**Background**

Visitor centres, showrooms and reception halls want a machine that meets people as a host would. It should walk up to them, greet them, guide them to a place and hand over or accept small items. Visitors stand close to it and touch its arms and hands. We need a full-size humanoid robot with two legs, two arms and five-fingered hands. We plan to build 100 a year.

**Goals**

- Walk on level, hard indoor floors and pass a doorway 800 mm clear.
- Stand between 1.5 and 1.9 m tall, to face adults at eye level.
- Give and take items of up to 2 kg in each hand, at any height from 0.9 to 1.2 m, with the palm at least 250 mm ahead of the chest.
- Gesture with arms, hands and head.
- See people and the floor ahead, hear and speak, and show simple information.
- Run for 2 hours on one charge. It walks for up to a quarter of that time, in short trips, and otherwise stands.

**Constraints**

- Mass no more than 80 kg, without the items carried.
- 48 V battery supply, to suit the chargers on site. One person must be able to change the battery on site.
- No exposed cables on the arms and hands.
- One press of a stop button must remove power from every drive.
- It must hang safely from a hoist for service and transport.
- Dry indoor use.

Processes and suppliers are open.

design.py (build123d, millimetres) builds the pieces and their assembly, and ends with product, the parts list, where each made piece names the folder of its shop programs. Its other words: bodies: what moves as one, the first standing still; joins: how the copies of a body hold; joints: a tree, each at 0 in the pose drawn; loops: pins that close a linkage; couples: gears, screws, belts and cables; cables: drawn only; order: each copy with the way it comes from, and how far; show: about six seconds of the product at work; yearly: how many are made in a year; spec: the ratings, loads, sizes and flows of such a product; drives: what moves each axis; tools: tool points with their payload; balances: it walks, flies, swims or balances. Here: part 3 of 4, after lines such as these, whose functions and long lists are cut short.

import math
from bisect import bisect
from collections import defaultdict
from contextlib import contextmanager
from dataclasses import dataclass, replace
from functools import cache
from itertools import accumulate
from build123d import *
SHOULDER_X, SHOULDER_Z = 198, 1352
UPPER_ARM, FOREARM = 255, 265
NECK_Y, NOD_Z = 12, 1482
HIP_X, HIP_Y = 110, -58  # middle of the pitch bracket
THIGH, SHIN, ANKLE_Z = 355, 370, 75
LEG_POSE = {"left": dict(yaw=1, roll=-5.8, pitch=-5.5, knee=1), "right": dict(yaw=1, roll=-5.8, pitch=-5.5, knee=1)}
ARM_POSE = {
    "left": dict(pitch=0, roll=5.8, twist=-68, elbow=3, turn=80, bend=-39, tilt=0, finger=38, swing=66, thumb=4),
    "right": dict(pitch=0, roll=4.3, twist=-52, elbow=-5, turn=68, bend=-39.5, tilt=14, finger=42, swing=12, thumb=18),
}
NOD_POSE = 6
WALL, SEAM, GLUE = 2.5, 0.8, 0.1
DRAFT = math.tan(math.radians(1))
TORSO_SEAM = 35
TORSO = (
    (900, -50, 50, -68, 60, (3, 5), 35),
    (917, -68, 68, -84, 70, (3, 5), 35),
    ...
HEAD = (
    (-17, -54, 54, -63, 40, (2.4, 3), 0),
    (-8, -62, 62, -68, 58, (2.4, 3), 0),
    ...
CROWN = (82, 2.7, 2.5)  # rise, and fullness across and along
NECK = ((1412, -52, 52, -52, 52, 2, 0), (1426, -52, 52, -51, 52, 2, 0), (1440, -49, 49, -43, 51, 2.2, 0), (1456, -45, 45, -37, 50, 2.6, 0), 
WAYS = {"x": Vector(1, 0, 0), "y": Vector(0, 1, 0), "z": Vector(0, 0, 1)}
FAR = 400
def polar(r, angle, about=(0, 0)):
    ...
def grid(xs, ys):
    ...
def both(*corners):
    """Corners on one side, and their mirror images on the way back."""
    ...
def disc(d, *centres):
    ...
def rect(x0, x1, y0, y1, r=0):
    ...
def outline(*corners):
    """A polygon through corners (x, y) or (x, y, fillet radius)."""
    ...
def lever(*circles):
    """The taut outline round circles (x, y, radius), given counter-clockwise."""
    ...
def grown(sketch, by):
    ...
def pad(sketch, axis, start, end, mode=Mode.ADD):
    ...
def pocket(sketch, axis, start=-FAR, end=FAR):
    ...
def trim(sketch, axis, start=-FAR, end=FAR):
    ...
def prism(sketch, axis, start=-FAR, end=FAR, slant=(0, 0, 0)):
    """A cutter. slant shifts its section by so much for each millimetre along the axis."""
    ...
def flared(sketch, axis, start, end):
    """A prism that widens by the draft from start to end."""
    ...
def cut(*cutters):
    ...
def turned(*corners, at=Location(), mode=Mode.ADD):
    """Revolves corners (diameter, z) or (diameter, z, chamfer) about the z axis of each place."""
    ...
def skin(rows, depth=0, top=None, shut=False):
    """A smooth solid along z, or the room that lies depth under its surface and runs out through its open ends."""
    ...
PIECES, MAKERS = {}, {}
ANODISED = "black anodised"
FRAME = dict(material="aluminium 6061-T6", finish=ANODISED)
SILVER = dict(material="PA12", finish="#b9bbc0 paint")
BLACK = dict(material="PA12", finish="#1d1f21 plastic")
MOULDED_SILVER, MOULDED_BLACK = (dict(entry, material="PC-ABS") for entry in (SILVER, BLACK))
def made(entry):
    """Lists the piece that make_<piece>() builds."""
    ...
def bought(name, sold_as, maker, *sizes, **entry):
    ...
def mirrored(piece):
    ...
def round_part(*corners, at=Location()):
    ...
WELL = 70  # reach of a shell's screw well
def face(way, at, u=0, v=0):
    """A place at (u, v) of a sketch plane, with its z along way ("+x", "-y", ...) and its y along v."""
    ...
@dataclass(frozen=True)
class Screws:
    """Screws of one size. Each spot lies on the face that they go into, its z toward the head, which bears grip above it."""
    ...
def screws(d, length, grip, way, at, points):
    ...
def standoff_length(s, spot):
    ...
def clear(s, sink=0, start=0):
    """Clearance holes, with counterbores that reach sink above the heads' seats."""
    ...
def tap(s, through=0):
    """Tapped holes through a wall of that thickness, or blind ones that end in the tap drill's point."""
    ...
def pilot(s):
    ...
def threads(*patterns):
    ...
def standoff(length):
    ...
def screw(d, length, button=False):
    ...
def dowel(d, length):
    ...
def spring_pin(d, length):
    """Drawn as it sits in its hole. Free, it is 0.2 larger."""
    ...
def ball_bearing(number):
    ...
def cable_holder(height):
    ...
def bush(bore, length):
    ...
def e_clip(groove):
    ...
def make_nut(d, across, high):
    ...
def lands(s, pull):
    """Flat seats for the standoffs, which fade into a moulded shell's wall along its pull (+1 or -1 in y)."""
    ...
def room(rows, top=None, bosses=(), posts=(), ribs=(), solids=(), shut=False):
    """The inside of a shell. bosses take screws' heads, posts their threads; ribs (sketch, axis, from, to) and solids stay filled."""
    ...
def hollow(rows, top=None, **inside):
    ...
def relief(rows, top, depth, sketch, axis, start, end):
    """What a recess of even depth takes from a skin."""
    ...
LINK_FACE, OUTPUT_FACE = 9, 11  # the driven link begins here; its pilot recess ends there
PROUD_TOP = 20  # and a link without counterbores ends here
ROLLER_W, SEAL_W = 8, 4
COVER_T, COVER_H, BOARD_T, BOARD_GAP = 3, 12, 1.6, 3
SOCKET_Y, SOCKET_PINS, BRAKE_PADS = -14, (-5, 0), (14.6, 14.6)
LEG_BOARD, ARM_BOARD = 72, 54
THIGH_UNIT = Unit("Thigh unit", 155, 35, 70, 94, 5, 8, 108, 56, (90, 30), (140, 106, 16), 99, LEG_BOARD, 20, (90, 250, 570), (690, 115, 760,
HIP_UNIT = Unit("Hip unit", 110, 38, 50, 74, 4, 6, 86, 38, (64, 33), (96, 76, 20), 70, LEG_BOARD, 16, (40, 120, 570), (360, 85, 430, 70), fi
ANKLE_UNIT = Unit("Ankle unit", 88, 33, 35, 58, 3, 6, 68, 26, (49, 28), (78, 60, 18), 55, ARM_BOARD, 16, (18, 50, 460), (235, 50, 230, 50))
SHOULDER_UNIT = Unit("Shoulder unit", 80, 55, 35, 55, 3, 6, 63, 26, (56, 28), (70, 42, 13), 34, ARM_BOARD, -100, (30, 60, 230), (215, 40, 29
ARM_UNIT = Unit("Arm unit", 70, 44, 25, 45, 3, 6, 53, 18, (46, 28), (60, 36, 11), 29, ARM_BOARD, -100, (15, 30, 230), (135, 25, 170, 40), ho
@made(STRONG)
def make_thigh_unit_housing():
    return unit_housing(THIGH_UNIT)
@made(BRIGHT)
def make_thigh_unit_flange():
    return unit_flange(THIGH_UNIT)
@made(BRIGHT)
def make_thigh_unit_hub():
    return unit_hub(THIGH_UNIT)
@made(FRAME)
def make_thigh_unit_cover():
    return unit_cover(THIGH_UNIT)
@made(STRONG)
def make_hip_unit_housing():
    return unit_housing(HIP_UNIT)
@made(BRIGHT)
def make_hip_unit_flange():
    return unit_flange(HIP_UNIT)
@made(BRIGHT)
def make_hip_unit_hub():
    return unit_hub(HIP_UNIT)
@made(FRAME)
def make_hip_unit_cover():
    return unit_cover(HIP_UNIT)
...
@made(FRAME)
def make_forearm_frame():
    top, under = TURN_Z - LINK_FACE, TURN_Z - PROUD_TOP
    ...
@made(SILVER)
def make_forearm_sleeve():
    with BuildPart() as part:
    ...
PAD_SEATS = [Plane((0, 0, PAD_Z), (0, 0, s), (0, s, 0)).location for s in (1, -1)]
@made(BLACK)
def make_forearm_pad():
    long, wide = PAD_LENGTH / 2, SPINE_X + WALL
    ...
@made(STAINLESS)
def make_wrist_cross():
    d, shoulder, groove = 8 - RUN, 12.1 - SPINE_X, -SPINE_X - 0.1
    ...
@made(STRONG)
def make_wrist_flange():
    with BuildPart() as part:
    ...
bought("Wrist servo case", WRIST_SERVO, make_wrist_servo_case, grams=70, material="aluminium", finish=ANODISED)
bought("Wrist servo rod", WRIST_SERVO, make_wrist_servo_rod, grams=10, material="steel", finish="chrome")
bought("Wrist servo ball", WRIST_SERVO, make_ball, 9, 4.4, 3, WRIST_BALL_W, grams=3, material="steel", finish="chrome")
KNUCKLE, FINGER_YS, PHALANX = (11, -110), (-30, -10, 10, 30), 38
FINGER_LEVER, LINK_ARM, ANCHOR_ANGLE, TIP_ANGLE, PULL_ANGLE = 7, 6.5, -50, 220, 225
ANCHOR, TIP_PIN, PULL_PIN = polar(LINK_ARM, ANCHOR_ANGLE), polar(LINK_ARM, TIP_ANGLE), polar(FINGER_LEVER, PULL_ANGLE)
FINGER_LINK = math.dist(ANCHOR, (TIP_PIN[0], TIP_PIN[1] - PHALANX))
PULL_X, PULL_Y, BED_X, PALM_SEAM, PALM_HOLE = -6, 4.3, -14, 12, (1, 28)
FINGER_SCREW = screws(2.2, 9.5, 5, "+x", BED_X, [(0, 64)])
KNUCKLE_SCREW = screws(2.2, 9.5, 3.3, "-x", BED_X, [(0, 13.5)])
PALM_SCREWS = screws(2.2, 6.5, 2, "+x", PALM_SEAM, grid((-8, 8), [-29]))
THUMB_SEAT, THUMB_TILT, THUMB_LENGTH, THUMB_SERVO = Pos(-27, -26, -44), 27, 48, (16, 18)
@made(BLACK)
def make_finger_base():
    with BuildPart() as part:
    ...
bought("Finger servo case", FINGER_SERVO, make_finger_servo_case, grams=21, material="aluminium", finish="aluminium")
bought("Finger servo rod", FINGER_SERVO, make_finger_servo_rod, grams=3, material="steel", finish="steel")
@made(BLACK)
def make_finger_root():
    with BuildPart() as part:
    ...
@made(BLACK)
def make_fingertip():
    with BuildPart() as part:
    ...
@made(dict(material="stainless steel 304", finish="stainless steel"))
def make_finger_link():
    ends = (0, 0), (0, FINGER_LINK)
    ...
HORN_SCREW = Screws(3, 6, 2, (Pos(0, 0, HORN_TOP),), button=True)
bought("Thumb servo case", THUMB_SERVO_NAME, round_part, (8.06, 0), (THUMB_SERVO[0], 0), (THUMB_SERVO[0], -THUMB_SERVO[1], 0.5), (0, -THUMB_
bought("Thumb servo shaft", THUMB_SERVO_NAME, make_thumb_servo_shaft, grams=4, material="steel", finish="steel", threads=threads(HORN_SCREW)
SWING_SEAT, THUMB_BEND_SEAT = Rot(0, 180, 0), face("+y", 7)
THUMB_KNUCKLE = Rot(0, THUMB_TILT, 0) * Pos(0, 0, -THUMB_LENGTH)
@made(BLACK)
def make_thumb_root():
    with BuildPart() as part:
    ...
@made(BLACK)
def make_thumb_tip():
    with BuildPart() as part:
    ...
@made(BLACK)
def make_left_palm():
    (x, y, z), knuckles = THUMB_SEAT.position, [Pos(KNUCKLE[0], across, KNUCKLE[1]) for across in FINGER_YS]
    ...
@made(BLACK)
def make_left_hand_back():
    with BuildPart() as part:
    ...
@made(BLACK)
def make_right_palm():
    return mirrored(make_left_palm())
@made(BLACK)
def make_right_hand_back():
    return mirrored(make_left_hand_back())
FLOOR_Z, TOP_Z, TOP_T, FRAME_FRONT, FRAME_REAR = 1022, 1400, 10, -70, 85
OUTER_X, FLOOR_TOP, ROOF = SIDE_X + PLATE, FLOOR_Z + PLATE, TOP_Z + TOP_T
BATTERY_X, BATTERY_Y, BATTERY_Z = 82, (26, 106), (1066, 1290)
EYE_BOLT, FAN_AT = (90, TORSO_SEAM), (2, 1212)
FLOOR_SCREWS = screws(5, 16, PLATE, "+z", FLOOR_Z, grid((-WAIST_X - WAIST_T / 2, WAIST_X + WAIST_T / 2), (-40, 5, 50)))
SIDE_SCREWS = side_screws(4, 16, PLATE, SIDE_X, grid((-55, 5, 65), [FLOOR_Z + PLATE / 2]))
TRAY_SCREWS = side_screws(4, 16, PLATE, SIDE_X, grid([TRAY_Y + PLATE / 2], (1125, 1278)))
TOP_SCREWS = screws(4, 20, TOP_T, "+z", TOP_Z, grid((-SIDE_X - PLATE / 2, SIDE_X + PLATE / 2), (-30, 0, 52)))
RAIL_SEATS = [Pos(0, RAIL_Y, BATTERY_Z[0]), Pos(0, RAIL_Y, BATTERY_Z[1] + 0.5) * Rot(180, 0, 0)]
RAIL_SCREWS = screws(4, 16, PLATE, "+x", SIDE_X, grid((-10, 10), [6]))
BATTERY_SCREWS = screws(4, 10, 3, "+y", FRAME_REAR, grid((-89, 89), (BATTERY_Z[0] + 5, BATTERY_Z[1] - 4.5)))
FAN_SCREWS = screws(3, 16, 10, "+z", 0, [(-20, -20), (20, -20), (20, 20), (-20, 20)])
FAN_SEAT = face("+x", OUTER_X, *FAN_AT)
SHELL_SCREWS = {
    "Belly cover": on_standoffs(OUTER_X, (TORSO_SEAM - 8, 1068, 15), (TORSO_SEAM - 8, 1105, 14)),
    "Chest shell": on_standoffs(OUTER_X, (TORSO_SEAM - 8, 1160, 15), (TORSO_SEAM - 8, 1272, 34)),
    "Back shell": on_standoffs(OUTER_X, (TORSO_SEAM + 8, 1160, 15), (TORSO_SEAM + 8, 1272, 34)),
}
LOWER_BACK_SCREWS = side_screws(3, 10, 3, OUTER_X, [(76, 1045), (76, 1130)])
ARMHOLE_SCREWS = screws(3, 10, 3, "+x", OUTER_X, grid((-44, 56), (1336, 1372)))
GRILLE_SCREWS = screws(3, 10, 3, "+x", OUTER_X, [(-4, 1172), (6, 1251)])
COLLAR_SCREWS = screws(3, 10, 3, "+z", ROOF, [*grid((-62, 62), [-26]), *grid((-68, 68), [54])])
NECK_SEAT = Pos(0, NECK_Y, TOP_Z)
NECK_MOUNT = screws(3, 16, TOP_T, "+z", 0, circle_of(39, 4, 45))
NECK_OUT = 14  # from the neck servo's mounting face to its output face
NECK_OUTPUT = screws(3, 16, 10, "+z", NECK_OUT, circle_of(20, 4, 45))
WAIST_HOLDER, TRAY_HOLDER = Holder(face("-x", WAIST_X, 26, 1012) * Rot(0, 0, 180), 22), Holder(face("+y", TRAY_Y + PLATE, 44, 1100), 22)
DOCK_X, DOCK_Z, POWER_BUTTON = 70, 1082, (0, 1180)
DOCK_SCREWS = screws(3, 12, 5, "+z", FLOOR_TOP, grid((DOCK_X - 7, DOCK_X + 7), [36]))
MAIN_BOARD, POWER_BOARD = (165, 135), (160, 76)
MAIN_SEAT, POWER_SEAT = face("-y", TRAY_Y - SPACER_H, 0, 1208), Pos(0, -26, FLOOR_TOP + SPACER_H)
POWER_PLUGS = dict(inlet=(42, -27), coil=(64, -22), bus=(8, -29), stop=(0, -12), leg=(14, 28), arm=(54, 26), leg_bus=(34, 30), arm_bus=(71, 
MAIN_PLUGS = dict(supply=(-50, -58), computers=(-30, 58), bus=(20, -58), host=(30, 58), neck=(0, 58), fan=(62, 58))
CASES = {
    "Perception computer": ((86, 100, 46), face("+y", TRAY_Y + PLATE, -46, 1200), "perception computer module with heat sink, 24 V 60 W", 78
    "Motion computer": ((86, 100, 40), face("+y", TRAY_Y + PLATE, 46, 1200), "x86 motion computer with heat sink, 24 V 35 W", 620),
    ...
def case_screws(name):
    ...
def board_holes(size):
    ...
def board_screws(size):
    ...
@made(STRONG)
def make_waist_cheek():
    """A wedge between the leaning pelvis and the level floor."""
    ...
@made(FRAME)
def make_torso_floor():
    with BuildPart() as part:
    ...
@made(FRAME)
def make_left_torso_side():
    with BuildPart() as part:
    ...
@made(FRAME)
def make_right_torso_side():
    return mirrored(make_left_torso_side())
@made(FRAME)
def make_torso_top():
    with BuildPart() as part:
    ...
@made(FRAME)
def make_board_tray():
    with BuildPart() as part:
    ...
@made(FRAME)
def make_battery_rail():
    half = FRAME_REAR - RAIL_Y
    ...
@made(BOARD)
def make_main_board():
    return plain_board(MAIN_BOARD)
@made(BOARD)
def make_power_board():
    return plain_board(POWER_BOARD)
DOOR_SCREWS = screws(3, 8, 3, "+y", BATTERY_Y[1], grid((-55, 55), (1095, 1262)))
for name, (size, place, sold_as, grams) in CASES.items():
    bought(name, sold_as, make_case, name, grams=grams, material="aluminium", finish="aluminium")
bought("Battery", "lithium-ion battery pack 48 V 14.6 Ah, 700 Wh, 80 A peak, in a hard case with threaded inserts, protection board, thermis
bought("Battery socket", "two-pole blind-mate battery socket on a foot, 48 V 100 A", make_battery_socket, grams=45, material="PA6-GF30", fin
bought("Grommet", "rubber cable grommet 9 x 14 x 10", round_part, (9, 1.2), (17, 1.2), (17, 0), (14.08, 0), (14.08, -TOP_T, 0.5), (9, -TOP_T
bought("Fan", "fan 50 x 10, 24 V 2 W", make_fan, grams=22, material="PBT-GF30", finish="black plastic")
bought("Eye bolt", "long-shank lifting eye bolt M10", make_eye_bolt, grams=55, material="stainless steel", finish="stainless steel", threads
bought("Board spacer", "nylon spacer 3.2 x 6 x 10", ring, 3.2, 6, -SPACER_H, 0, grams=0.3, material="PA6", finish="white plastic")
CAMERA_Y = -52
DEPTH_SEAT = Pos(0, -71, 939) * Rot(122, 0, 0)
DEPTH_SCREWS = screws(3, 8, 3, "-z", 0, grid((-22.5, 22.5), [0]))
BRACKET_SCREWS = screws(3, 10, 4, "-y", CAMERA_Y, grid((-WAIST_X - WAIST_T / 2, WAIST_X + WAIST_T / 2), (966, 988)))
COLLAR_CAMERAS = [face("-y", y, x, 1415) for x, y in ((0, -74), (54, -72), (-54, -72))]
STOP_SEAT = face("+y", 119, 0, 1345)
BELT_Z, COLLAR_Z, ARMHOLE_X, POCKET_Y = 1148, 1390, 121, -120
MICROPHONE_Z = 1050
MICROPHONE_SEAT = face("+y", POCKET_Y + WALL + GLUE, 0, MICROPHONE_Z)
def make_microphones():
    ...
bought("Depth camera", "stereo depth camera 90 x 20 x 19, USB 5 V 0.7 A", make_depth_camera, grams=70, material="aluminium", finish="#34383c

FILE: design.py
bought("Collar camera", "wide-angle camera module, 12 mm, 5 V 0.2 A", round_part, (0, 3), (5, 2.6), (9, 1.4), (12, 0), (12, -14), (0, -14), grams=6, material="glass", finish="#3a4046 plastic")
bought("Microphones", "array of four microphones 112 x 12, USB 5 V 0.1 A", make_microphones, grams=8, material="FR4", finish="black plastic")
STOP_THREAD = dict(d=16, pitch=1)
bought("Stop button", "emergency stop button, 16 mm, normally closed, 24 V 3 A", round_part, (0, 18), (30, 18, 3), (30, 10), (14, 8), (14, 3), (22, 3), (22, 0), (16, 0), (16, -26), (0, -26), grams=22, material="PA6", finish="red plastic",
       threads=[{"male": True, **STOP_THREAD, "from": [0, 0, 0], "to": [0, 0, -26]}])
bought("Stop button nut", "panel nut M16 x 1", make_nut, 16, 19, 3, grams=3, material="brass", finish="zinc steel", threads=[{"male": False, **STOP_THREAD, "from": [0, 0, 0], "to": [0, 0, 3]}])


@made(BLACK)
def make_camera_bracket():
    with BuildPart() as part:
        extrude(DEPTH_SEAT * rect(-46, 46, -8, 12), amount=-DEPTH_SCREWS.grip)
        for s in (1, -1):
            pad(outline((CAMERA_Y, 996), (CAMERA_Y - 4, 996), (CAMERA_Y - 4, 958), (-74.5, 948.5), (-66, 935), (CAMERA_Y, 950)), "x", s * WAIST_X, s * (WAIST_X + WAIST_T))
        clear(DEPTH_SCREWS.at(DEPTH_SEAT))
        clear(BRACKET_SCREWS)
    return part.part


def collar_outline():
    return outline(*both((58, -89, 14), (80, -50, 30), (84, TORSO_SEAM), (80, 70, 20), (56, 104, 14)))


def armhole_outline():
    return outline((-66, 1425), (-66, 1330, 14), (-12, 1289, 16), (TORSO_SEAM, 1288), (50, 1288.4, 16), (74, 1330, 14), (74, 1425))


def grille_outline():
    return outline((-14, 1260, 9), (-26, 1163, 9), (16, 1163, 9), (28, 1260, 9))


def door_outline():
    return rect(-97, 97, BATTERY_Z[0] - 8, BATTERY_Z[1] + 8, 10)


def torso_half(side):
    """All that lies ahead of the seam (side = -1) or behind it (side = 1)."""
    return prism(rect(-FAR, FAR, 800, 1550), "y", TORSO_SEAM + side * SEAM / 2, side * FAR)


def under_belt(gap=0):
    belt = outline(*both((62, 1085, 30), (112, BELT_Z, 14), (200, BELT_Z), (200, 820)))
    return prism(grown(belt, gap) if gap else belt, "y", slant=(0, 0, DRAFT))


def pelvis_opening():
    return prism(outline((200, 1030), (-8, 1026, 30), (-64, 976, 16), (-62, 935, 30), (-56, 913, 4), (-75, 894.5), (200, 880)), "x")


def upper_openings():
    """For belt, collar, lifting eyes and arms. All widen toward the seam, but the belt's widens toward the back."""
    with BuildPart() as armholes:
        pad(grown(armhole_outline(), SEAM), "x", -200, 200)
        x = ARMHOLE_X - SEAM
        pocket(outline(*both((x, TORSO_SEAM - 105), (x - 105 * 0.7 * DRAFT, TORSO_SEAM), (x, TORSO_SEAM + 60))), "z", 1200, 1500)
    return [under_belt(SEAM), prism(grown(collar_outline(), SEAM), "z", COLLAR_Z, 1500), *(prism(disc(18, eye), "z", COLLAR_Z + 5, 1500) for eye in both(EYE_BOLT)), *armholes.solids()]


def arch_slot():
    return flared(outline(*both((119.2, 1212), (96, 1267, 110), (57.5, 1304.8, 45)), *both((118.6, 1211.6), (92, 1263, 110), (54.5, 1294.2, 41))[::-1]), "y", -60, -145)


def grille_window(s):
    return flared(grown(grille_outline(), SEAM / 2), "x", s * 110, s * 200)


def door_window():
    return flared(grown(door_outline(), SEAM / 2), "y", 85, 140)


def stop_recess():
    return round_part((0, 20), (25, 20), (24, 0), (16.5, 0), (16.1, -10), (0, -10), at=STOP_SEAT)


def belly_pockets():
    return [rect(x0, x1, 1037, 1068, 5) for x0, x1 in ((-59, -41), (-28, 28), (41, 59))]


def belly_windows():
    """The sunk panel with its three pockets and sound holes, and the depth camera's window."""
    panel = relief(TORSO, None, 1, rect(-77, 77, 1029, 1076, 13), "y", -FAR, -60)
    holes = [prism(disc(3, (x, MICROPHONE_Z)), "y", POCKET_Y + 8, POCKET_Y - 2) for x in (-50, -18, 18, 50)]
    return [panel, *(flared(sketch, "y", POCKET_Y, -145) for sketch in belly_pockets()), *holes, flared(rect(-47, 47, 917, 940, 11), "y", -62, -110)]


@cache
def torso_room(name):
    """The inside of one of the three moulded shells."""
    backing = {
        "Chest shell": [],
        "Belly cover": [flared(grown(sketch, WALL), "y", POCKET_Y + WALL, -145) for sketch in belly_pockets()],
        "Back shell": [round_part((0, 20), (30, 20), (29, -4), (0, -4), at=STOP_SEAT)],
    }
    return room(TORSO, solids=lands(SHELL_SCREWS[name], 1 if name == "Back shell" else -1) + backing[name], shut=True)


def torso_shell(name, side):
    add(skin(TORSO))
    add(torso_half(side), mode=Mode.INTERSECT)
    cut(torso_room(name))
    clear(SHELL_SCREWS[name], sink=WELL)


@made(MOULDED_SILVER)
def make_chest_shell():
    with BuildPart() as part:
        torso_shell("Chest shell", -1)
        cut(*upper_openings(), arch_slot(), grille_window(1), grille_window(-1))
    return part.part


@made(BLACK)
def make_chest_vent():
    """Backs the arched slot in the chest."""
    with BuildPart() as part:
        pad(outline(*both((124, 1204), (106, 1272, 110), (60, 1313, 50)), *both((112, 1204), (85, 1257, 100), (52, 1286, 36))[::-1]), "y", -FAR, -40)
        add(skin(TORSO, WALL + GLUE, None, True), mode=Mode.INTERSECT)
        add(skin(TORSO, WALL + 1.6, None, True), mode=Mode.SUBTRACT)
        pocket(disc(3, *grid(range(-42, 43, 12), [1299.5])), "y")
    return part.part


@made(MOULDED_SILVER)
def make_back_shell():
    with BuildPart() as part:
        torso_shell("Back shell", 1)
        cut(*upper_openings(), door_window(), stop_recess())
    return part.part


@made(MOULDED_BLACK)
def make_belly_cover():
    with BuildPart() as part:
        torso_shell("Belly cover", -1)
        add(under_belt(), mode=Mode.INTERSECT)
        cut(pelvis_opening(), *belly_windows())
    return part.part


@cache
def torso_wall():
    """What the small printed covers are cut from."""
    with BuildPart() as part:
        barrels = (disc(17, *((c.position.X, c.position.Z) for c in COLLAR_CAMERAS)), "y", -200, -60)
        hollow(TORSO, bosses=[LOWER_BACK_SCREWS + ARMHOLE_SCREWS + GRILLE_SCREWS + COLLAR_SCREWS], ribs=[barrels], shut=True)
    return part.part


@made(BLACK)
def make_lower_back():
    with BuildPart() as part:
        add(torso_wall())
        add(torso_half(1), mode=Mode.INTERSECT)
        add(under_belt(), mode=Mode.INTERSECT)
        cut(pelvis_opening(), door_window())
        clear(LOWER_BACK_SCREWS, sink=WELL)
    return part.part


@made(SILVER)
def make_battery_door():
    with BuildPart() as part:
        hollow(TORSO, bosses=[DOOR_SCREWS], shut=True)
        trim(door_outline(), "y", 60, FAR)
        for z in range(1225, 1250, 8):
            pocket(rect(-36, 36, z, z + 3, 1.4), "y")
        pocket(disc(13, POWER_BUTTON), "y")
        clear(DOOR_SCREWS, sink=WELL)
    return part.part


@cache
def collar():
    """Collar and armholes are in halves, and come off with head and arms in place"""
    with BuildPart() as part:
        add(torso_wall())
        trim(collar_outline(), "z", COLLAR_Z, 1500)
        pocket(disc(109, (0, NECK_Y)), "z", COLLAR_Z, 1500)
        pocket(disc(18, *both(EYE_BOLT)), "z", COLLAR_Z, 1500)
        turned((0, 30), (12.2, 30), (12.2, -20), (0, -20), at=COLLAR_CAMERAS, mode=Mode.SUBTRACT)
        clear(COLLAR_SCREWS, sink=WELL)
    return part.part


@made(BLACK)
def make_collar_front():
    return half_of(collar(), "y", -1, NECK_Y)


@made(BLACK)
def make_collar_rear():
    return half_of(collar(), "y", 1, NECK_Y)


@cache
def armhole():
    with BuildPart() as kept:
        pad(armhole_outline(), "x", ARMHOLE_X, FAR)
        pad(rect(-55, 65, 1326, 1384), "x", SIDE_X, ARMHOLE_X)
    with BuildPart() as part:
        add(torso_wall())
        add(kept.part, mode=Mode.INTERSECT)
        pocket(disc(SPACER_D + 5, (0, SHOULDER_Z)), "x")
        clear(ARMHOLE_SCREWS, sink=WELL)
    return part.part


@made(BLACK)
def make_left_armhole_front():
    return half_of(armhole(), "y", -1)


@made(BLACK)
def make_left_armhole_rear():
    return half_of(armhole(), "y", 1)


@made(BLACK)
def make_left_grille():
    with BuildPart() as part:
        add(torso_wall())
        trim(grille_outline(), "x", SIDE_X, FAR)
        for z in range(1182, 1243, 7):
            y = FAN_AT[0] + (z - FAN_AT[1]) / 8
            pocket(rect(y - 15, y + 14, z, z + 3), "x")
        clear(GRILLE_SCREWS, sink=WELL)
    return part.part


@made(BLACK)
def make_right_armhole_front():
    return mirrored(make_left_armhole_front())


@made(BLACK)
def make_right_armhole_rear():
    return mirrored(make_left_armhole_rear())


@made(BLACK)
def make_right_grille():
    return mirrored(make_left_grille())


# ---------------------------------------------------------------- neck and head
NECK_Z, NOD_X = TOP_Z + NECK_OUT, 16
NOD_SEAT = face("+x", NOD_X)
LIDAR_SEAT = Pos(NOD_X - 18, -4, NECK_Z + 14)
LIDAR_SCREWS = screws(3, 16, TOP_T, "+x", 18, grid((-6, 10), [7]))
NECK_COVER_SCREWS = screws(3, 10, 3, "+y", 24, grid((-12, 12), [NECK_Z + 5])).at(Location(), Rot(0, 0, 180))
VISOR_SEAM, CARRIER_X, CARRIER_FRONT, CARRIER_REAR = -22, 58, -52, 40
DISPLAY_SEAT, FACE_CAMERA_SEAT, SPEAKER_SEAT = face("-y", CARRIER_FRONT, 0, 114), face("-y", CARRIER_FRONT, 0, 63), face("+x", CARRIER_X, 4, 104)
DISPLAY_SCREWS = screws(3, 6, 3, "-z", 0, grid((-44, 44), (-27, 27)))
SPEAKER_SCREWS = screws(2.2, 6.5, 2, "+z", 0, grid([0], (-43, 43)))
HEAD_SCREWS = screws(2.9, 9.5, 3, "+y", CARRIER_REAR, grid((4 - CARRIER_X, CARRIER_X - 4), (60, 140)))
CHIN, VISOR_HEIGHTS = -15, (60, 135)


def on_visor(s, z):
    point, normal = skin(HEAD, WALL, CROWN).find_intersection_points(Axis((s * 200, VISOR_SEAM - 9, z), (-s, 0, 0)))[0]
    return Plane(point, z_dir=normal).location


VISOR_SCREWS = Screws(2.2, 9.5, WALL + GLUE + 0.1, tuple(on_visor(s, z) * Pos(0, 0, -GLUE) for s in (1, -1) for z in VISOR_HEIGHTS))


def make_neck_servo_case():
    with BuildPart() as part:
        turned((24.06, 0), (46, 0, 0.5), (46, -40, 2), (0, -40), (0, -8.05), (24.06, -8.05))
        tap(NECK_MOUNT)
    return part.part


def make_neck_servo_output():
    with BuildPart() as part:
        turned((0, -8), (24, -8), (24, 0.5), (28, 0.5), (28, NECK_OUT, 0.5), (0, NECK_OUT))
        tap(NECK_OUTPUT)
    return part.part


def make_lidar():
    with BuildPart() as part:
        pad(rect(-18, 18, -18, 18, 3), "z", 0, 14)
        turned((0, 14), (34, 14), (34, 28, 3), (0, 28))
        tap(LIDAR_SCREWS)
    return part.part


def make_display():
    with BuildPart() as part:
        pad(rect(-52.5, 52.5, -35, 35, 3), "z", 0, 7)
        tap(DISPLAY_SCREWS, through=4.5)
    return part.part


def make_speaker():
    with BuildPart() as part:
        pad(lever((0, 26, 22), (0, -26, 22)), "z", 0, SPEAKER_SCREWS.grip)
        pad(lever((0, 18, 18), (0, -18, 18)), "z", -12, 5)
        clear(SPEAKER_SCREWS)
    return part.part


NECK_SERVO = "planetary servo actuator 46 x 40 with encoder and driver, 5 N m peak, 24 V 2 A"
bought("Neck servo case", NECK_SERVO, make_neck_servo_case, grams=230, material="aluminium", finish=ANODISED, threads=threads(NECK_MOUNT))
bought("Neck servo output", NECK_SERVO, make_neck_servo_output, grams=50, material="steel", finish="steel", threads=threads(NECK_OUTPUT))
bought("Lidar", "scanning lidar 36 x 36 x 28, 5 V 0.3 A", make_lidar, grams=45, material="aluminium", finish="#23282e plastic", threads=threads(LIDAR_SCREWS))
bought("Display", "4.3 inch display module 105 x 70, 5 V 0.4 A", make_display, grams=85, material="glass", finish="#2b4a78 plastic", threads=threads(DISPLAY_SCREWS))
bought("Speaker", "oval speaker 96 x 44, 4 ohm 5 W", make_speaker, grams=60, material="ABS", finish="light grey plastic")


@made(FRAME)
def make_neck_bracket():
    with BuildPart() as part:
        pad(rect(-24, 24, NECK_Z, NECK_Z + NECK_OUTPUT.grip), "x", -18, NOD_X + TOP_T)
        pad(outline(*both((24, NECK_Z), (24, NOD_Z + 24, 23.9))), "x", NOD_X, NOD_X + TOP_T)
        pocket(disc(31, (0, NOD_Z)), "x")
        clear(NECK_OUTPUT.at(Pos(0, 0, TOP_Z)) + NECK_MOUNT.at(Pos(0, 0, NOD_Z) * NOD_SEAT) + LIDAR_SCREWS.at(LIDAR_SEAT))
        tap(NECK_COVER_SCREWS)
    return part.part


@cache
def neck_cover():
    with BuildPart() as part:
        hollow(NECK, bosses=[NECK_COVER_SCREWS])
        pocket(rect(-21, 21, 1441, 1466, 6), "y", -FAR, 0)
        pocket(disc(42, (0, NOD_Z + 3)), "x", 0, FAR)
        clear(NECK_COVER_SCREWS, sink=WELL)
    return part.part


@made(BLACK)
def make_neck_front():
    return half_of(neck_cover(), "y", -1)


@made(BLACK)
def make_neck_rear():
    return half_of(neck_cover(), "y", 1)


@made(BLACK)
def make_head_carrier():
    hub = NOD_X + NECK_OUT
    with BuildPart() as part:
        pad(rect(-CARRIER_X, CARRIER_X, CARRIER_FRONT, CARRIER_REAR, 3), "z", 40, 156)
        pocket(rect(3 - CARRIER_X, CARRIER_X - 3, CARRIER_FRONT + 3, 100), "z", 45, 200)
        pad(lever((0, 0, 15), (22, 38, 5), (-22, 38, 5)), "x", hub, hub + 10)
        turned((0, 0), (8, 0), (8, -12), (0, -12), at=HEAD_SCREWS.spots)
        for spot in VISOR_SCREWS.spots:
            turned((0, 0), (5, 0), (9, -3), (9, CARRIER_X - 3 - abs(spot.position.X)), (0, CARRIER_X - 3 - abs(spot.position.X)), at=spot)
        speakers = SPEAKER_SCREWS.at(SPEAKER_SEAT, Pos(-2 * CARRIER_X, 0) * SPEAKER_SEAT * Rot(0, 180, 0))
        turned((0, 0), (7, 0), (7, -7), (0, -7), at=speakers.spots)
        extrude(SPEAKER_SEAT * lever((0, 18, 18.5), (0, -18, 18.5)), amount=-2 * CARRIER_X, mode=Mode.SUBTRACT)
        pocket(rect(-30, 30, 95, 133, 6), "y", -FAR, 0)
        pocket(rect(-8, 8, 57, 69, 3), "y", -FAR, 0)
        pocket(rect(-16, 16, 10, 60, 6), "z", 30, 50)
        clear(NOD_SCREWS, sink=10)
        clear(DISPLAY_SCREWS.at(DISPLAY_SEAT) + DEPTH_SCREWS.at(FACE_CAMERA_SEAT))
        for s in (HEAD_SCREWS, VISOR_SCREWS, speakers):
            pilot(s)
    return part.part


NOD_SCREWS = replace(NECK_OUTPUT, length=12, grip=6).at(NOD_SEAT)


@made(dict(material="PC", finish="#0c0d0f plastic"))
def make_visor():
    """Smoke-tinted: the display shines through it, and the camera sees through it."""
    with BuildPart() as part:
        hollow(HEAD, CROWN)
        trim(rect(-FAR, FAR, CHIN, FAR), "y", -FAR, VISOR_SEAM - SEAM)
        clear(replace(VISOR_SCREWS, grip=5), start=-2)
    return part.part


@made(BLACK)
def make_head_shell():
    with BuildPart() as part:
        hollow(HEAD, CROWN, bosses=[HEAD_SCREWS])
        trim(outline((VISOR_SEAM, CHIN), (15, CHIN), (120, 22), (120, 230), (VISOR_SEAM, 230)), "x")
        pocket(disc(2, *grid(range(-2, 11, 6), range(86, 123, 6))), "x")  # for the speakers
        clear(HEAD_SCREWS, sink=WELL)
    return part.part


# ---------------------------------------------------------------- putting it together
COPIES, BODIES = defaultdict(list), defaultdict(list)
JOINS, JOINTS, LOOPS, COUPLES, DRIVES, CABLES, TOOLS = [], [], [], [], [], [], []
STEPS = [[]]  # the order of assembly, and above it the groups that are being built aside
TURNED_ROUND = {"Support arm", "Battery rail", "Elbow fork", "Forearm yoke", "Forearm frame", "Forearm sleeve", "Elbow tongue", "Elbow cowl", "Wrist flange", "Finger base", "Finger servo case", "Finger servo rod", "Finger root", "Fingertip", "Thumb root", "Thumb tip"}

def copies(name):
    piece = MAKERS[name]()
    return [place * piece for place in COPIES[name]]


def heading(way):
    return WAYS[way[1]] * int(way[0] + "1") if isinstance(way, str) else Vector(way)


@dataclass(frozen=True)
class Link:
    """A frame on a body. On the right side, all that is given in it is mirrored."""

    body: str
    frame: Location
    side: str = ""

    def __mul__(self, place):
        return replace(self, frame=self.frame * place)

    def seen(self, v):
        return Vector(-v.X if self.side == "right" else v.X, v.Y, v.Z)

    def point(self, *p):
        return self.seen((self.frame * Pos(*p or (0, 0, 0))).position)

    def way(self, way):
        return self.point(*heading(way)) - self.point()

    def copy(self, piece):
        """Adds a copy. Pieces that both sides share are symmetric about their own YZ plane, or are turned round."""
        piece = piece if piece in PIECES else f"{self.side} {piece}".capitalize()
        COPIES[piece].append(Plane(self.point(), self.way("-x" if self.side == "right" and piece not in TURNED_ROUND else "+x"), self.way("+z")).location)
        BODIES[self.body].append(name := f"{piece}-{len(COPIES[piece])}")
        return name

    def step(self, names, way, travel):
        move = {"path": [self.way(leg) for leg in way]} if isinstance(way, list) else {"from": self.way(way).normalized(), "travel": travel}
        STEPS[-1].append({"put": names, **(move if any("put" in step for step in STEPS[-1]) else {})})

    def put(self, piece, way="+z", travel=80, **joins):
        self.step([name := self.copy(piece)], way, travel)
        JOINS.extend([name, other, how] for how, other in joins.items())
        return name

    def fasten(self, *patterns, reach=15):
        for s in patterns:
            by_way = defaultdict(list)
            for spot in s.spots:
                by_way[tuple(round(v, 3) for v in (self * spot).way("+z"))].append(self * spot * Pos(0, 0, s.grip))
            for heads in by_way.values():
                heads[0].step([head.copy(screw(s.d, s.length, s.button)) for head in heads], "+z", s.length + reach)

    def stand_off(self, s):
        for spot in s.spots:
            (self * spot).put(standoff(standoff_length(s, spot)), travel=20)

    def hold(self, holder):
        (self * holder.at).put(cable_holder(holder.height), travel=10)

    def through(self, holder):
        """A cable's station."""
        return self * holder.at, 0, 0, holder.height, "+y"

    @contextmanager
    def group(self, name, way, travel=80):
        STEPS.append([])
        yield
        steps, name = STEPS.pop(), f"{self.side} {name}".strip()
        STEPS[-1].append({"group": name, "steps": steps})
        self.step([f"@{name}"], way, travel)

    def joint(self, name, body, kind, axis, **more):
        name, body = (f"{self.side} {word}".strip() for word in (name, body))
        turning = -1 if self.side == "right" and kind == "hinge" else 1
        JOINTS.append({"name": name, "type": kind, "on": self.body, "moves": body, "at": self.point(), "axis": self.way(axis) * turning, **more})
        return replace(self, body=body)

    def hinge(self, name, body, axis, angle=0, limits=None):
        """The next body, turned by angle about an axis of this frame."""
        link = self.joint(name, body, "hinge", axis, **({"range": [round(end - angle, 2) for end in limits]} if limits else {}))
        return link * Location((0, 0, 0), tuple(heading(axis)), angle)

    def loop(self, other, **more):
        LOOPS.append({"between": [self.body, other.body], "at": self.point(), "axis": self.way("+z"), **more})

    def drive(self, joint, by, rating, **more):
        DRIVES.append({"joint": f"{self.side} {joint}".strip(), "by": by, **dict(zip(("rated", "peak", "speed"), rating)), **more})


def cable(d, *stations, finish="black rubber"):
    """A cable through stations (link, x, y, z) or (link, x, y, z, way). Without a way it runs smoothly between its neighbours."""
    points = [s[0].point(*s[1:4]) for s in stations]
    chords = [(b - a).normalized() / (b - a).length for a, b in zip(points, points[1:])]
    ways = [s[0].way(s[4]) if len(s) > 4 else before + after for s, before, after in zip(stations, chords[:1] + chords, chords + chords[-1:])]
    CABLES.append({"d": d, "finish": finish, "through": [[s[0].body, point, way.normalized()] for s, point, way in zip(stations, points, ways)]})


def twin_lead(d, across, *stations, pitch=1.5):
    """A red and a black wire, side by side along an axis of the stations' frames."""
    for s, finish in ((0.5, "red plastic"), (-0.5, "black rubber")):
        cable(d, *((link * Pos(WAYS[across] * s * pitch), *rest) for link, *rest in stations), finish=finish)


def put_pair(fixed, moving, pieces, way, travel=80):
    """The two parts of a bought unit, at the place of fixed."""
    names = [fixed.copy(pieces[0]), replace(fixed, body=moving.body).copy(pieces[1])]
    fixed.step(names, way, travel)
    return names


def put_unit(u, case, out, joint, sense=1, way="-z", travel=80, cover_screws=True, drives=None, tube_top=None, **more):
    """Builds a unit aside and puts it at the frame case, its output at the frame out. sense is -1 where the joint's axis points against the unit's."""
    rotor = case.hinge(f"{joint} rotor", f"{joint} rotor", "+z")
    part = lambda role: f"{u.name} {role}"
    with case.group(f"{joint} unit", way, travel):
        housing = case.put(part("housing"))
        case.put(part("seal"), press=housing)
        outer, inner = put_pair(case, out, (part("bearing outer ring"), part("bearing inner ring")), "-z")
        with case.group(f"{joint} reducer", "-z"):
            gear_case = case.put(part("reducer case"))
            rear = put_pair(case * Pos(0, 0, rear_bearing_z(u)), rotor, ball_bearing(6802), "+z")
            shaft = rotor.put(part("reducer input"), press=rear[1])
            front = put_pair(out * Pos(0, 0, FRONT_BEARING_Z), rotor, ball_bearing(6802), "+z")
            output = out.put(part("reducer output"), press=front[0])
            (out * Pos(*u.dowel_at, -ROLLER_W / 2 - 5)).put(dowel(u.dowel_d, 24), press=output)
        case.fasten(u.reducer_screws)
        flange = out.put(part("flange"), press=inner)
        JOINS.extend([[outer, housing, "press"], [rear[0], gear_case, "press"], [front[1], shaft, "press"]])
        stator = case.put(part("stator"), "-z", glue=housing)
        with case.group(f"{joint} rotor", "-z"):
            hub = rotor.put(part("hub"), glue=shaft)
            magnets = rotor.put(part("rotor"), glue=hub)
        if u.brake:
            brake = put_pair(case, rotor, ("Brake body", "Brake disc"), "-z")
            JOINS.extend([[brake[0], housing, "glue"], [brake[1], hub, "glue"]])
        (rotor * Pos(0, 0, 1 - u.length)).put("Encoder ring", "-z", glue=hub)
        with case.group(f"{joint} cover", "-z"):
            case.put(part("cover"))
            on_board = case * Pos(0, 0, -u.length - BOARD_GAP) * Rot(0, 180, 0)
            with case.group(f"{joint} driver", "+z"):
                board = on_board.put("Leg driver board" if u.board == LEG_BOARD else "Arm driver board")
                (on_board * Pos(0, SOCKET_Y, BOARD_T)).put("Drive socket", solder=board)
            case.fasten(u.board_screws)
        if cover_screws:
            case.fasten(u.cover_screws)
        if tube_top:
            (out * Pos(0, 0, u.back)).put(cable_tube(tube_top - u.back), travel=100, glue=flange)
    winding, on_board = (case, 0, (u.stator[0] + u.stator[1]) / 4 + 2, u.motor_end), (case, 0, u.board / 3, -u.length - BOARD_GAP + 0.8)
    if u.hollow:
        cable(1.2, (*winding, "-z"), *[(*winding[:3], 4 - u.length, "-z")] * u.brake, (*on_board, "-y"))
    else:
        cable(1.6, (*winding, (0, -1, -0.9)), (case, 0, winding[2] - 6, -u.length - 0.2, "-y"), (*on_board[:3], -u.length - 1))
    if u.brake:
        across = 1 if case.side == "right" else -1
        cable(1, (case, 20 * across, 20, BRAKE_Z - 8), (case, BRAKE_PADS[0] * across, BRAKE_PADS[1], on_board[3]))
    COUPLES.append({"follows": rotor.body, "drive": f"{case.side} {joint}", "ratio": u.ratio * sense, "between": [shaft, output], "unit": True})
    case.drive(drives or joint, [stator, magnets], more.pop("rating", u.rating), brake=u.brake, **more)


def root_of(error, low, high):
    """Where error() passes through zero: closes a linkage."""
    for _ in range(50):
        middle = (low + high) / 2
        low, high = (middle, high) if (error(middle) > 0) == (error(low) > 0) else (low, middle)
    return middle


def strut(start, end, sign=1):
    """A frame at start whose z points to end (or away from it), with x as near as may be to the z of start."""
    along, pin = (end.frame.position - start.frame.position).normalized() * sign, Plane(start.frame).z_dir
    return replace(start, frame=Plane(start.frame.position, pin - along * pin.dot(along), along).location)


def put_pin(link, turn):
    link.put("Leg pin")
    (link * Pos(0, 0, -2 * SHIN_X - 1.12) * Rot(0, 0, turn)).put(e_clip(8), "-x", 10)


def put_ankle_crank(which, shin, foot):
    """One of the shin's two units with its crank. Gives the places of the rod's two balls."""
    name, length, sign = f"{which} crank", SHIN - MOTOR_DROPS[which], 1 if which == "lower" else -1
    case, heel = shin * ANKLE_SEATS[which], foot * face("+x" if sign > 0 else "-x", sign * ROD_X, ANKLE_CRANK)
    ball_at = Pos(0, -ANKLE_CRANK, CRANK_TOP + BALL_W / 2)
    angle = root_of(lambda a: ((case * Rot(0, 0, a) * ball_at).point() - heel.point()).length - length, sign * 90 - 50, sign * 90 + 50)
    crank = case.hinge(name, name, "+z", angle)
    # Both units work both axes. The ratings are those of the pair with the foot level
    joint, other, rating = ("ankle pitch", "ankle roll", (36, 100, 460)) if which == "upper" else ("ankle roll", "ankle pitch", (23, 50, 460))
    put_unit(ANKLE_UNIT, case, crank, name, drives=joint, rating=rating, **{"with": f"{shin.side} {other}"})
    case.fasten(ANKLE_UNIT.mount)
    crank.put("Ankle crank")
    crank.fasten(ANKLE_UNIT.output)
    return crank * ball_at, heel


def put_ankle_rod(which, top, heel):
    rod = strut(top, heel).joint(f"{which} rod", f"{which} rod", "ball", "+z")
    far = replace(strut(heel, top), body=rod.body)
    far.loop(heel, type="ball")
    with top.group(f"{which} rod", "+z", 40):
        (rod * Pos(0, 0, ROD_START)).put(f"{which} ankle rod".capitalize())
        for end, ball in ((rod, top), (far, heel)):
            (end * Pos(0, 0, ROD_END)).put("Jam nut", "-z", 30)
            end.step([end.copy("Rod end"), ball.copy("Rod end ball")], "-z", 30)
    top.fasten(ROD_SCREW)
    heel.fasten(ROD_SCREW)


def put_leg(side):
    pose, hip = LEG_POSE[side], Link("torso", PELVIS * Pos(HIP_X, 0), side)
    yoke = hip.hinge("hip yaw", "hip yoke", "+z", pose["yaw"], (-45, 45))
    bracket = yoke.hinge("hip roll", "hip bracket", "-y", pose["roll"], (-20, 35))
    thigh = (bracket * TO_PITCH).hinge("hip pitch", "thigh", "-x", pose["pitch"], (-60, 120))  # further back, the thigh meets the roll drum
    shin = (thigh * Pos(0, *KNEE)).hinge("knee", "shin", "+x", pose["knee"], (0, 135))
    ankle = shin * Pos(0, 0, -SHIN)
    cross = ankle.hinge("ankle pitch", "ankle cross", "-x", root_of(lambda a: (ankle * Rot(-a, 0, 0)).way("+y").Z, -40, 40), (-58, 42))
    foot = cross.hinge("ankle roll", "foot", "-y", root_of(lambda a: (cross * Rot(0, -a, 0)).way("+x").Z, -20, 20), (-20, 20))

    put_unit(HIP_UNIT, hip * YAW_SEAT, yoke * YAW_SEAT, "hip yaw", -1)
    hip.fasten(HIP_UNIT.mount.at(YAW_SEAT))
    yoke.put("Hip yoke", "-z")
    yoke.fasten(HIP_UNIT.long_output.at(YAW_SEAT))
    put_unit(HIP_UNIT, yoke * ROLL_SEAT, bracket * ROLL_SEAT, "hip roll")
    yoke.fasten(HIP_UNIT.mount.at(ROLL_SEAT))
    bracket.put("pitch bracket", "-y")
    bracket.fasten(HIP_UNIT.long_output.at(ROLL_SEAT))
    put_unit(THIGH_UNIT, bracket * TO_PITCH * PITCH_SEAT, thigh * PITCH_SEAT, "hip pitch", -1, travel=30)
    bracket.fasten(THIGH_UNIT.mount.at(TO_PITCH * PITCH_SEAT))

    inner = thigh.put("inner thigh", "+x")
    thigh.fasten(THIGH_UNIT.output.at(PITCH_SEAT))
    thigh.hold(THIGH_HOLDERS[-1])
    for post in HIP_POSTS:
        (thigh * face("+x", -12, *post)).put(dowel(6, 24), press=inner)
    with thigh.group("support", "-x", 20):
        arm = thigh.put("Support arm")
        rings = put_pair(thigh * face("-x", SUPPORT_X), bracket, SUPPORT_BEARING, "-z")
        thigh.hold(SUPPORT_HOLDER)
    JOINS.extend([[rings[0], arm, "press"], [rings[1], latest("Thigh unit cover"), "press"]])
    thigh.fasten(SUPPORT_SCREWS)

    # The controller keeps the link under the knee bearings' 9 kN: 78 N m when straight, the full peak from 37 to 115 degrees, 165 N m when folded
    crank = (thigh * KNEE_SEAT).hinge("knee crank", "knee crank", "+z", 270 - CRANK_ANGLE - pose["knee"])
    link = replace(thigh * face("+x", 0, *polar(KNEE_CRANK, CRANK_ANGLE + pose["knee"])), body=crank.body).hinge("knee link", "knee link", "+z")
    (link * Pos(0, -THIGH)).loop(shin)
    with thigh.group("outer thigh", "+x"):
        thigh.put("outer thigh")
        thigh.hold(THIGH_HOLDERS[1])
        put_unit(THIGH_UNIT, thigh * KNEE_SEAT, crank, "knee crank", drives="knee")
        thigh.fasten(THIGH_UNIT.mount.at(KNEE_SEAT))
        crank.put("Knee crank")
        crank.fasten(THIGH_UNIT.output)
        with thigh.group("knee link", "-x"):
            bar = link.put("Knee link")
            for y, d in ((0, CRANK_PIN), (-THIGH, PIN_D)):
                (link * Pos(0, y, -4)).put(bush(d, 8), press=bar)
    thigh.fasten(THIGH_SCREWS)

    with shin.group("shin", "-z"):
        frame, races = shin.put("shin frame"), []
        for way, x in (("+x", SHIN_X - 7), ("-x", 7 - SHIN_X)):
            races.append(put_pair(shin * face(way, x), thigh, KNEE_BEARING, "+z"))
            JOINS.append([races[-1][0], frame, "press"])
        with shin.group("foot", "-z"):
            spider = (cross * face("-y", 0)).put("Ankle cross")
            for way, x in (("+x", 3), ("-x", -3)):
                (cross * face(way, x)).put(bush(PIN_D, 8), press=spider)
            for name, way, y in (("Toe block", "-y", -BLOCK_Y), ("Heel block", "+y", BLOCK_Y)):
                with foot.group(name.lower(), way):
                    block = foot.put(name)
                    (foot * face(way, y)).put(bush(PIN_D, 8), "-z", press=block)
            plate = foot.put("Foot plate", "-z")
            foot.fasten(BLOCK_SCREWS["toe"] + BLOCK_SCREWS["heel"])
            foot.put("Shoe")
            foot.fasten(SHOE_SCREWS)
            foot.put("Sole", "-z", glue=plate)
        put_pin(shin * face("+x", SHIN_X, 0, -SHIN), 90)
        cranks = {which: put_ankle_crank(which, shin, foot) for which in MOTOR_DROPS}
        for which, (top, heel) in cranks.items():
            put_ankle_rod(which, top, heel)
        for holder in SHIN_HOLDERS.values():
            shin.hold(holder)
        shin.stand_off(SHIN_SHELL_SCREWS)
        shin.put("Shin shell", "-y", 120)
        shin.fasten(SHIN_SHELL_SCREWS)
    for (way, x), race in zip((("+x", AXLE_X), ("-x", -AXLE_X)), races):
        (axle := thigh * face(way, x, *KNEE)).put("Knee axle", travel=30, press=race[1])
        axle.fasten(AXLE_SCREWS)
    put_pin(shin * face("+x", SHIN_X, *KNEE_LEVER), -90)

    shell = thigh.put("thigh shell", "-y", 160)
    thigh.fasten(THIGH_FRONT_SCREWS)
    thigh.put("thigh pad", "+x", 10, glue=shell)
    with thigh.group("thigh back", "+y", 160):
        thigh.put("hip back", glue=thigh.put("thigh back"))
    thigh.fasten(THIGH_REAR_SCREWS)
    return dict(hip=hip, yoke=yoke, bracket=bracket, thigh=thigh, shin=shin)


def latest(piece):
    return f"{piece}-{len(COPIES[piece])}"


def put_finger(hand, number, curl):
    """Both hands have the same fingers, so across is not mirrored."""
    name, across = f"finger {number}", -1 if hand.side == "right" else 1
    base = hand * Pos(KNUCKLE[0], FINGER_YS[number - 1], KNUCKLE[1])
    root = base.hinge(name, name, "+y", curl, (0, 90))
    middle, anchor = root * Pos(0, 0, -PHALANX), base * face("+y", 0, *ANCHOR)
    bend = root_of(lambda a: ((middle * Rot(0, a, 0) * face("+y", 0, *TIP_PIN)).point() - anchor.point()).length - FINGER_LINK, 0, 110)
    tip = middle.hinge(f"{name} tip", f"{name} tip", "+y", bend)
    tip_pin = tip * face("+y", 0, *TIP_PIN)
    link = (strut(anchor, tip_pin) * face("+x", 0)).hinge(f"{name} link", f"{name} link", "+z")
    (link * Pos(0, FINGER_LINK)).loop(tip)
    rod = (base * Pos(0, 0, polar(FINGER_LEVER, PULL_ANGLE - curl)[1])).joint(f"{name} rod", f"{name} rod", "slide", "+z")
    replace(root * face("+y", across * PULL_Y, *PULL_PIN), body=rod.body).loop(root, type="slot", along=base.way("+x"))
    pin = lambda on, spot, start, way=1: on * face("+y" if across * way > 0 else "-y", across * start, *spot)
    with base.group(name, [(4, 0, 0), (0, 0, -80)]):
        bed = base.put("Finger base")
        base.step(servo := [base.copy("Finger servo case"), rod.copy("Finger servo rod")], "+x", 30)
        with root.group(f"{name} bones", "-z", 40):
            last = tip.put("Fingertip")
            link.put("Finger link", "-y", 20)
            pin(tip, TIP_PIN, -5).put(spring_pin(2, 10), travel=20, press=last)
            link.step([first := root.copy("Finger root")], "-y", 60)
            pin(root, (0, -PHALANX), -9).put(spring_pin(3, 18), travel=25, press=first)
        pin(root, (0, 0), -9).put(spring_pin(3, 18), travel=25, press=first)
        pin(root, PULL_PIN, -9).put(spring_pin(2, 18), travel=25, press=first)
        pin(base, ANCHOR, 2.5, -1).put(spring_pin(2, 8), travel=20, press=bed)
    base.fasten(FINGER_SCREW, KNUCKLE_SCREW)
    hand.drive(name, servo, (0.35, 0.5, 115))  # at the ends of the range; in its middle the lever gives 0.7 N m


def put_hand(hand, pose):
    across = -1 if hand.side == "right" else 1
    palm = hand.put("palm")
    for number in range(1, 5):
        put_finger(hand, number, pose["finger"])
    root = (hand * THUMB_SEAT * Rot(0, 0, 80)).hinge("thumb swing", "thumb", "-z", pose["swing"], (0, 70))
    tip = (root * THUMB_KNUCKLE).hinge("thumb bend", "thumb tip", "-y", pose["thumb"], (0, 70))  # with the fingers open; curled, the first one meets it in a pinch
    turn = Rot(0, 0, 90 - 90 * across)
    for joint, holder, moved, place, piece in (("thumb swing", hand, root, turn * SWING_SEAT, "Thumb root"), ("thumb bend", root, tip, turn * THUMB_BEND_SEAT, "Thumb tip")):
        servo = put_pair(replace(moved * place, body=holder.body), moved, ("Thumb servo case", "Thumb servo shaft"), "+z", 25)
        JOINS.append([servo[0], palm if holder is hand else latest("Thumb root"), "glue"])
        (moved * place).step([moved.copy(piece)], "+z", 8)
        (moved * place).fasten(HORN_SCREW, reach=45 if holder is hand else 15)
        hand.drive(joint, servo, (0.5, 1, 115))
    hand.put("hand back", "+x")
    hand.fasten(PALM_SCREWS)
    return root

def put_arm(side):
    pose, shoulder = ARM_POSE[side], Link("torso", Pos(SHOULDER_X, 0, SHOULDER_Z), side)
    bracket = SHOULDERS[side]
    upper = bracket.hinge("shoulder roll", "upper arm", "-y", pose["roll"], (-10, 120))
    fork = (upper * Pos(0, 0, TWIST_Z)).hinge("arm twist", "elbow fork", "+z", pose["twist"], (-120, 120)) * Pos(0, 0, -TWIST_Z)
    elbow = (fork * Pos(0, 0, -UPPER_ARM)).hinge("elbow", "elbow", "-x", pose["elbow"], (-60, 120))
    forearm = (elbow * Pos(0, 0, TURN_Z)).hinge("forearm twist", "forearm", "+z", pose["turn"], (-113, 113)) * Pos(0, 0, -TURN_Z)
    cross = (forearm * Pos(0, 0, -FOREARM)).hinge("wrist tilt", "wrist cross", "-x", pose["tilt"], (-30, 30))
    hand = cross.hinge("wrist bend", "hand", "+y", pose["bend"], (-40, 40))

    (flange := bracket * SHOULDER_SEAT).put("Shoulder spacer")
    flange.fasten(SHOULDER_UNIT.long_output)
    (flank := Link("torso", Location(), side)).put("armhole front", "+x")
    flank.put("armhole rear", "+x")
    flank.fasten(ARMHOLE_SCREWS)
    bracket.put("shoulder bracket", "+x")
    flange.fasten(spacer_screws(BRACKET_T))
    with upper.group("arm", [(0, 7, 0), (120, 0, 0)]):
        upper.put("Arm tube")
        put_unit(ARM_UNIT, upper * TWIST_SEAT, fork * TWIST_SEAT, "arm twist", -1, tube_top=PROUD_TOP + 1)
        upper.fasten(ARM_UNIT.mount.at(TWIST_SEAT))
        upper.put("Arm yoke")
        upper.fasten(TUBE_SCREWS)
        put_unit(SHOULDER_UNIT, upper * ABDUCT_SEAT, bracket * ABDUCT_SEAT, "shoulder roll", -1)
        upper.fasten(SHOULDER_UNIT.mount.at(ABDUCT_SEAT))
        (upper * ABDUCT_SEAT * Rot(0, 0, -85)).put("Shoulder band", "+y", 20, glue=latest("Shoulder unit housing"))
        (flange := fork * TWIST_SEAT).put("Elbow spacer")
        flange.fasten(ARM_UNIT.long_output)
        fork.put("Elbow fork", "-z")
        flange.fasten(spacer_screws(FORK_T))
        with elbow.group("elbow", [(-7, 0, 0), (0, 0, -90)]):
            elbow.put("Forearm yoke")
            put_unit(ARM_UNIT, elbow * TURN_SEAT, forearm * TURN_SEAT, "forearm twist", -1, way="+z", cover_screws=False, tube_top=PROUD_TOP + 1)
            elbow.fasten(TURN_SCREWS)
            put_unit(ARM_UNIT, elbow * ELBOW_SEAT, fork * Pos(0, 0, -UPPER_ARM) * ELBOW_SEAT, "elbow", cover_screws=False, tube_top=OUTPUT_FACE + 4)
            elbow.fasten(ARM_UNIT.mount.at(ELBOW_SEAT))
            elbow.put("Elbow tongue", "-x")
            elbow.fasten(TONGUE_SCREWS)
            elbow.put("Cuff front", "-y")
            elbow.put("Cuff rear", "+y")
            elbow.fasten(CUFF_SCREWS)
        fork.fasten(ARM_UNIT.output.at(Pos(0, 0, -UPPER_ARM) * ELBOW_SEAT))

        frame = forearm.put("Forearm frame", "-z", 20)
        forearm.fasten(ARM_UNIT.long_output.at(TURN_SEAT))
        (forearm * face("+x", -SPINE_X, 0, -FOREARM)).put(bush(8, 12), travel=20, press=frame)
        with cross.group("hand", "+x", 30):
            thumb = put_hand(hand, pose)
            hand.put("Wrist flange")
            hand.fasten(HAND_SCREWS)
            spider = (cross * face("+x", 0)).put("Wrist cross", "+y", 30)
            (cross * face("+y", -13)).put(dowel(5, 26), travel=30, press=spider)
        (cross * face("+x", -SPINE_X - 0.82) * QUARTER).put(e_clip(6), "-x", 9)
        for name, way, y, joint, other in (("front", "-y", -SERVO_Y, "wrist bend", "wrist tilt"), ("rear", "+y", SERVO_Y, "wrist tilt", "wrist bend")):
            top, low = forearm * face(way, y, WRIST_LEVER, SERVO_Z), hand * face(way, y, WRIST_LEVER)
            case = strut(top, low, -1).joint(f"{name} servo", f"{name} servo", "ball", "+z")
            rod = (case * Pos(0, 0, -(low.point() - top.point()).length)).joint(f"{name} servo rod", f"{name} servo rod", "slide", "+z")
            rod.loop(hand, type="ball")
            top.step(servo := [case.copy("Wrist servo case"), rod.copy("Wrist servo rod"), top.copy("Wrist servo ball"), low.copy("Wrist servo ball")], "+z", 40)
            top.fasten(BALL_SCREW)
            low.fasten(BALL_SCREW)
            hand.drive(joint, servo[:2], (4, 6, 115), **{"with": f"{side} {other}"})  # both servos together, with the wrist straight

        for place in PAD_SEATS:
            (forearm * place).put("Forearm pad", travel=20)
        forearm.fasten(PAD_SCREWS)
        for half in (forearm, forearm * Rot(0, 0, 180)):
            half.put("Forearm sleeve", "+x", 25)
            half.fasten(FOREARM_SCREWS)
        (fork * DISC_SEAT).put("Elbow disc")
        fork.fasten(DISC_SCREWS.at(DISC_SEAT))
        fork.put("Elbow cowl", "-x", 70)
        fork.fasten(COWL_SCREWS)
        fork.put("outer sleeve", "+x")
        fork.put("inner sleeve", "-x", 45)
        fork.fasten(SLEEVE_SCREWS)
    bracket.fasten(SHOULDER_UNIT.output.at(ABDUCT_SEAT))
    upper.put("cap front", "-y")
    upper.put("cap rear", "+y")
    upper.fasten(CAP_SCREWS)
    TOOLS.append({"on": latest(f"{side} palm".capitalize()), "at": hand.point(-25, 0, -95), "payload_kg": 2})
    return dict(shoulder=shoulder, shoulder_bracket=bracket, upper=upper, fork=fork, elbow=elbow, forearm=forearm, hand=hand, thumb=thumb)


def put_board(link, piece, size):
    link.step([(link * Pos(*hole)).copy("Board spacer") for hole in board_holes(size)], "+z", 20)
    link.put(piece, travel=20)
    link.fasten(board_screws(size))


def put_case(name):
    (link := torso * CASES[name][1]).put(name, travel=15)
    link.fasten(case_screws(name))


def put_torso_frame():
    torso.put("Torso floor")
    torso.fasten(FLOOR_SCREWS)
    put_board(torso * POWER_SEAT, "Power board", POWER_BOARD)
    put_case("Inertial sensor")
    torso.put("Battery socket")
    torso.fasten(DOCK_SCREWS)
    for flank in FLANKS:
        shoulder = flank * Pos(SHOULDER_X, 0, SHOULDER_Z)
        SHOULDERS[flank.side] = shoulder.hinge("shoulder pitch", "shoulder", "-x", ARM_POSE[flank.side]["pitch"], (-170, 170))
        with flank.group("torso side", "+x"):
            flank.put("torso side")
            put_unit(SHOULDER_UNIT, shoulder * SHOULDER_SEAT, SHOULDERS[flank.side] * SHOULDER_SEAT, "shoulder pitch", -1, tube_top=PROUD_TOP + 1)
            shoulder.fasten(SHOULDER_UNIT.mount.at(SHOULDER_SEAT))
            for place in RAIL_SEATS:
                (flank * place).put("Battery rail", "-x")
            flank.fasten(RAIL_SCREWS.at(*RAIL_SEATS))
            (flank * FAN_SEAT).put("Fan")
            flank.fasten(FAN_SCREWS.at(FAN_SEAT))
    torso.fasten(SIDE_SCREWS)
    with torso.group("tray", "-y", 120):
        torso.put("Board tray")
        for name in ("Perception computer", "Motion computer", "Converter", "Contactor"):
            put_case(name)
        put_board(torso * MAIN_SEAT, "Main board", MAIN_BOARD)
        for flank in FLANKS:
            flank.hold(TRAY_HOLDER)
    torso.fasten(TRAY_SCREWS)
    with torso.group("depth camera", "-y"):
        torso.put("Camera bracket")
        (torso * DEPTH_SEAT).put("Depth camera")
        torso.fasten(DEPTH_SCREWS.at(DEPTH_SEAT))
    torso.fasten(BRACKET_SCREWS)


def put_neck_servo(case, out, joint):
    case.step(servo := [case.copy("Neck servo case"), out.copy("Neck servo output")], "-z", 30)
    case.fasten(NECK_MOUNT)
    case.drive(joint, servo, (2.5, 5, 170))


def put_head():
    neck = (torso * NECK_SEAT).hinge("neck yaw", "neck", "+z", 0, (-60, 60)) * Pos(0, 0, -TOP_Z)
    head = (neck * Pos(0, 0, NOD_Z)).hinge("neck pitch", "head", "+x", NOD_POSE, (-25, 25))
    with torso.group("top", "+z"):
        top = torso.put("Torso top")
        (torso * Pos(0, NECK_Y + 36, ROOF)).put("Grommet", travel=20, press=top)
        put_neck_servo(torso * NECK_SEAT, neck * Pos(0, 0, TOP_Z), "neck yaw")
    torso.fasten(TOP_SCREWS)
    neck.put("Neck bracket")
    neck.fasten(NECK_OUTPUT.at(Pos(0, 0, TOP_Z)))
    (neck * LIDAR_SEAT).put("Lidar", "-x")
    neck.fasten(LIDAR_SCREWS.at(LIDAR_SEAT))
    put_neck_servo(neck * Pos(0, 0, NOD_Z) * NOD_SEAT, head * NOD_SEAT, "neck pitch")
    neck.put("Neck front", "-y")
    neck.put("Neck rear", "+y")
    neck.fasten(NECK_COVER_SCREWS)
    front = torso.put("Collar front", "-y")
    torso.put("Collar rear", "+y")
    torso.fasten(COLLAR_SCREWS)
    for place in COLLAR_CAMERAS:
        (torso * place).put("Collar camera", glue=front)
    with head.group("head", [(3, 0, 0), (0, 0, 80)]):
        head.put("Head carrier")
        for piece, place, pattern in (("Display", DISPLAY_SEAT, DISPLAY_SCREWS), ("Depth camera", FACE_CAMERA_SEAT, DEPTH_SCREWS)):
            (head * place).put(piece)
            head.fasten(pattern.at(place))
        for side in ARM_POSE:
            (ear := replace(head, side=side) * SPEAKER_SEAT).put("Speaker")
            ear.fasten(SPEAKER_SCREWS)
    head.fasten(NOD_SCREWS)
    head.put("Head shell", "+y", 140)
    head.fasten(HEAD_SCREWS)
    head.put("Visor", "-y")
    head.fasten(VISOR_SCREWS)
    return neck, head


def put_torso_shells():
    for name, way in (("Belly cover", "-y"), ("Chest shell", "-y"), ("Back shell", "+y")):
        torso.stand_off(SHELL_SCREWS[name])
        with torso.group(name.lower(), way, 200):
            shell = torso.put(name)
            if name == "Belly cover":
                (torso * MICROPHONE_SEAT).put("Microphones", travel=180, glue=shell)
            if name == "Chest shell":
                torso.put("Chest vent", "+y", 180, glue=shell)
            if name == "Back shell":
                (torso * STOP_SEAT).put("Stop button")
                (torso * STOP_SEAT * Pos(0, 0, -7)).put("Stop button nut", "-z", 30)
        torso.fasten(SHELL_SCREWS[name])
    torso.put("Lower back", "+y", 200)
    torso.fasten(LOWER_BACK_SCREWS)
    for flank in FLANKS:
        flank.put("grille", "+x", 40)
        flank.fasten(GRILLE_SCREWS)
        (flank * Pos(*EYE_BOLT, ROOF)).put("Eye bolt", travel=36)
    torso.put("Battery", "+y", 120)
    torso.fasten(BATTERY_SCREWS)
    torso.put("Battery door", "+y")
    torso.fasten(DOOR_SCREWS)


torso, SHOULDERS = Link("torso", Location()), {}
FLANKS = [replace(torso, side=side) for side in ARM_POSE]
(torso * PELVIS).put("Pelvis")
for flank in FLANKS:
    (flank * Pos(WAIST_X + WAIST_T / 2, 0)).put("Waist cheek")
    flank.hold(WAIST_HOLDER)
torso.fasten(WAIST_SCREWS.at(PELVIS))
LEGS = {side: put_leg(side) for side in LEG_POSE}
put_torso_frame()
neck, head = put_head()
put_torso_shells()
ARMS = {side: put_arm(side) for side in ARM_POSE}


# ---------------------------------------------------------------- harness
# Each limb has one loom. A branch runs in the loom's sleeve up to the place where it leaves
def at_plug(u, case, way="-z"):
    return (case, *u.plug, way)


def on_power_board(plug, way="+z", side=""):
    return (replace(torso, side=side) * POWER_SEAT, *POWER_PLUGS[plug], BOARD_T + 5, way)


def on_main_board(plug, way="+z"):
    return (torso * MAIN_SEAT, *MAIN_PLUGS[plug], BOARD_T + 2, way)
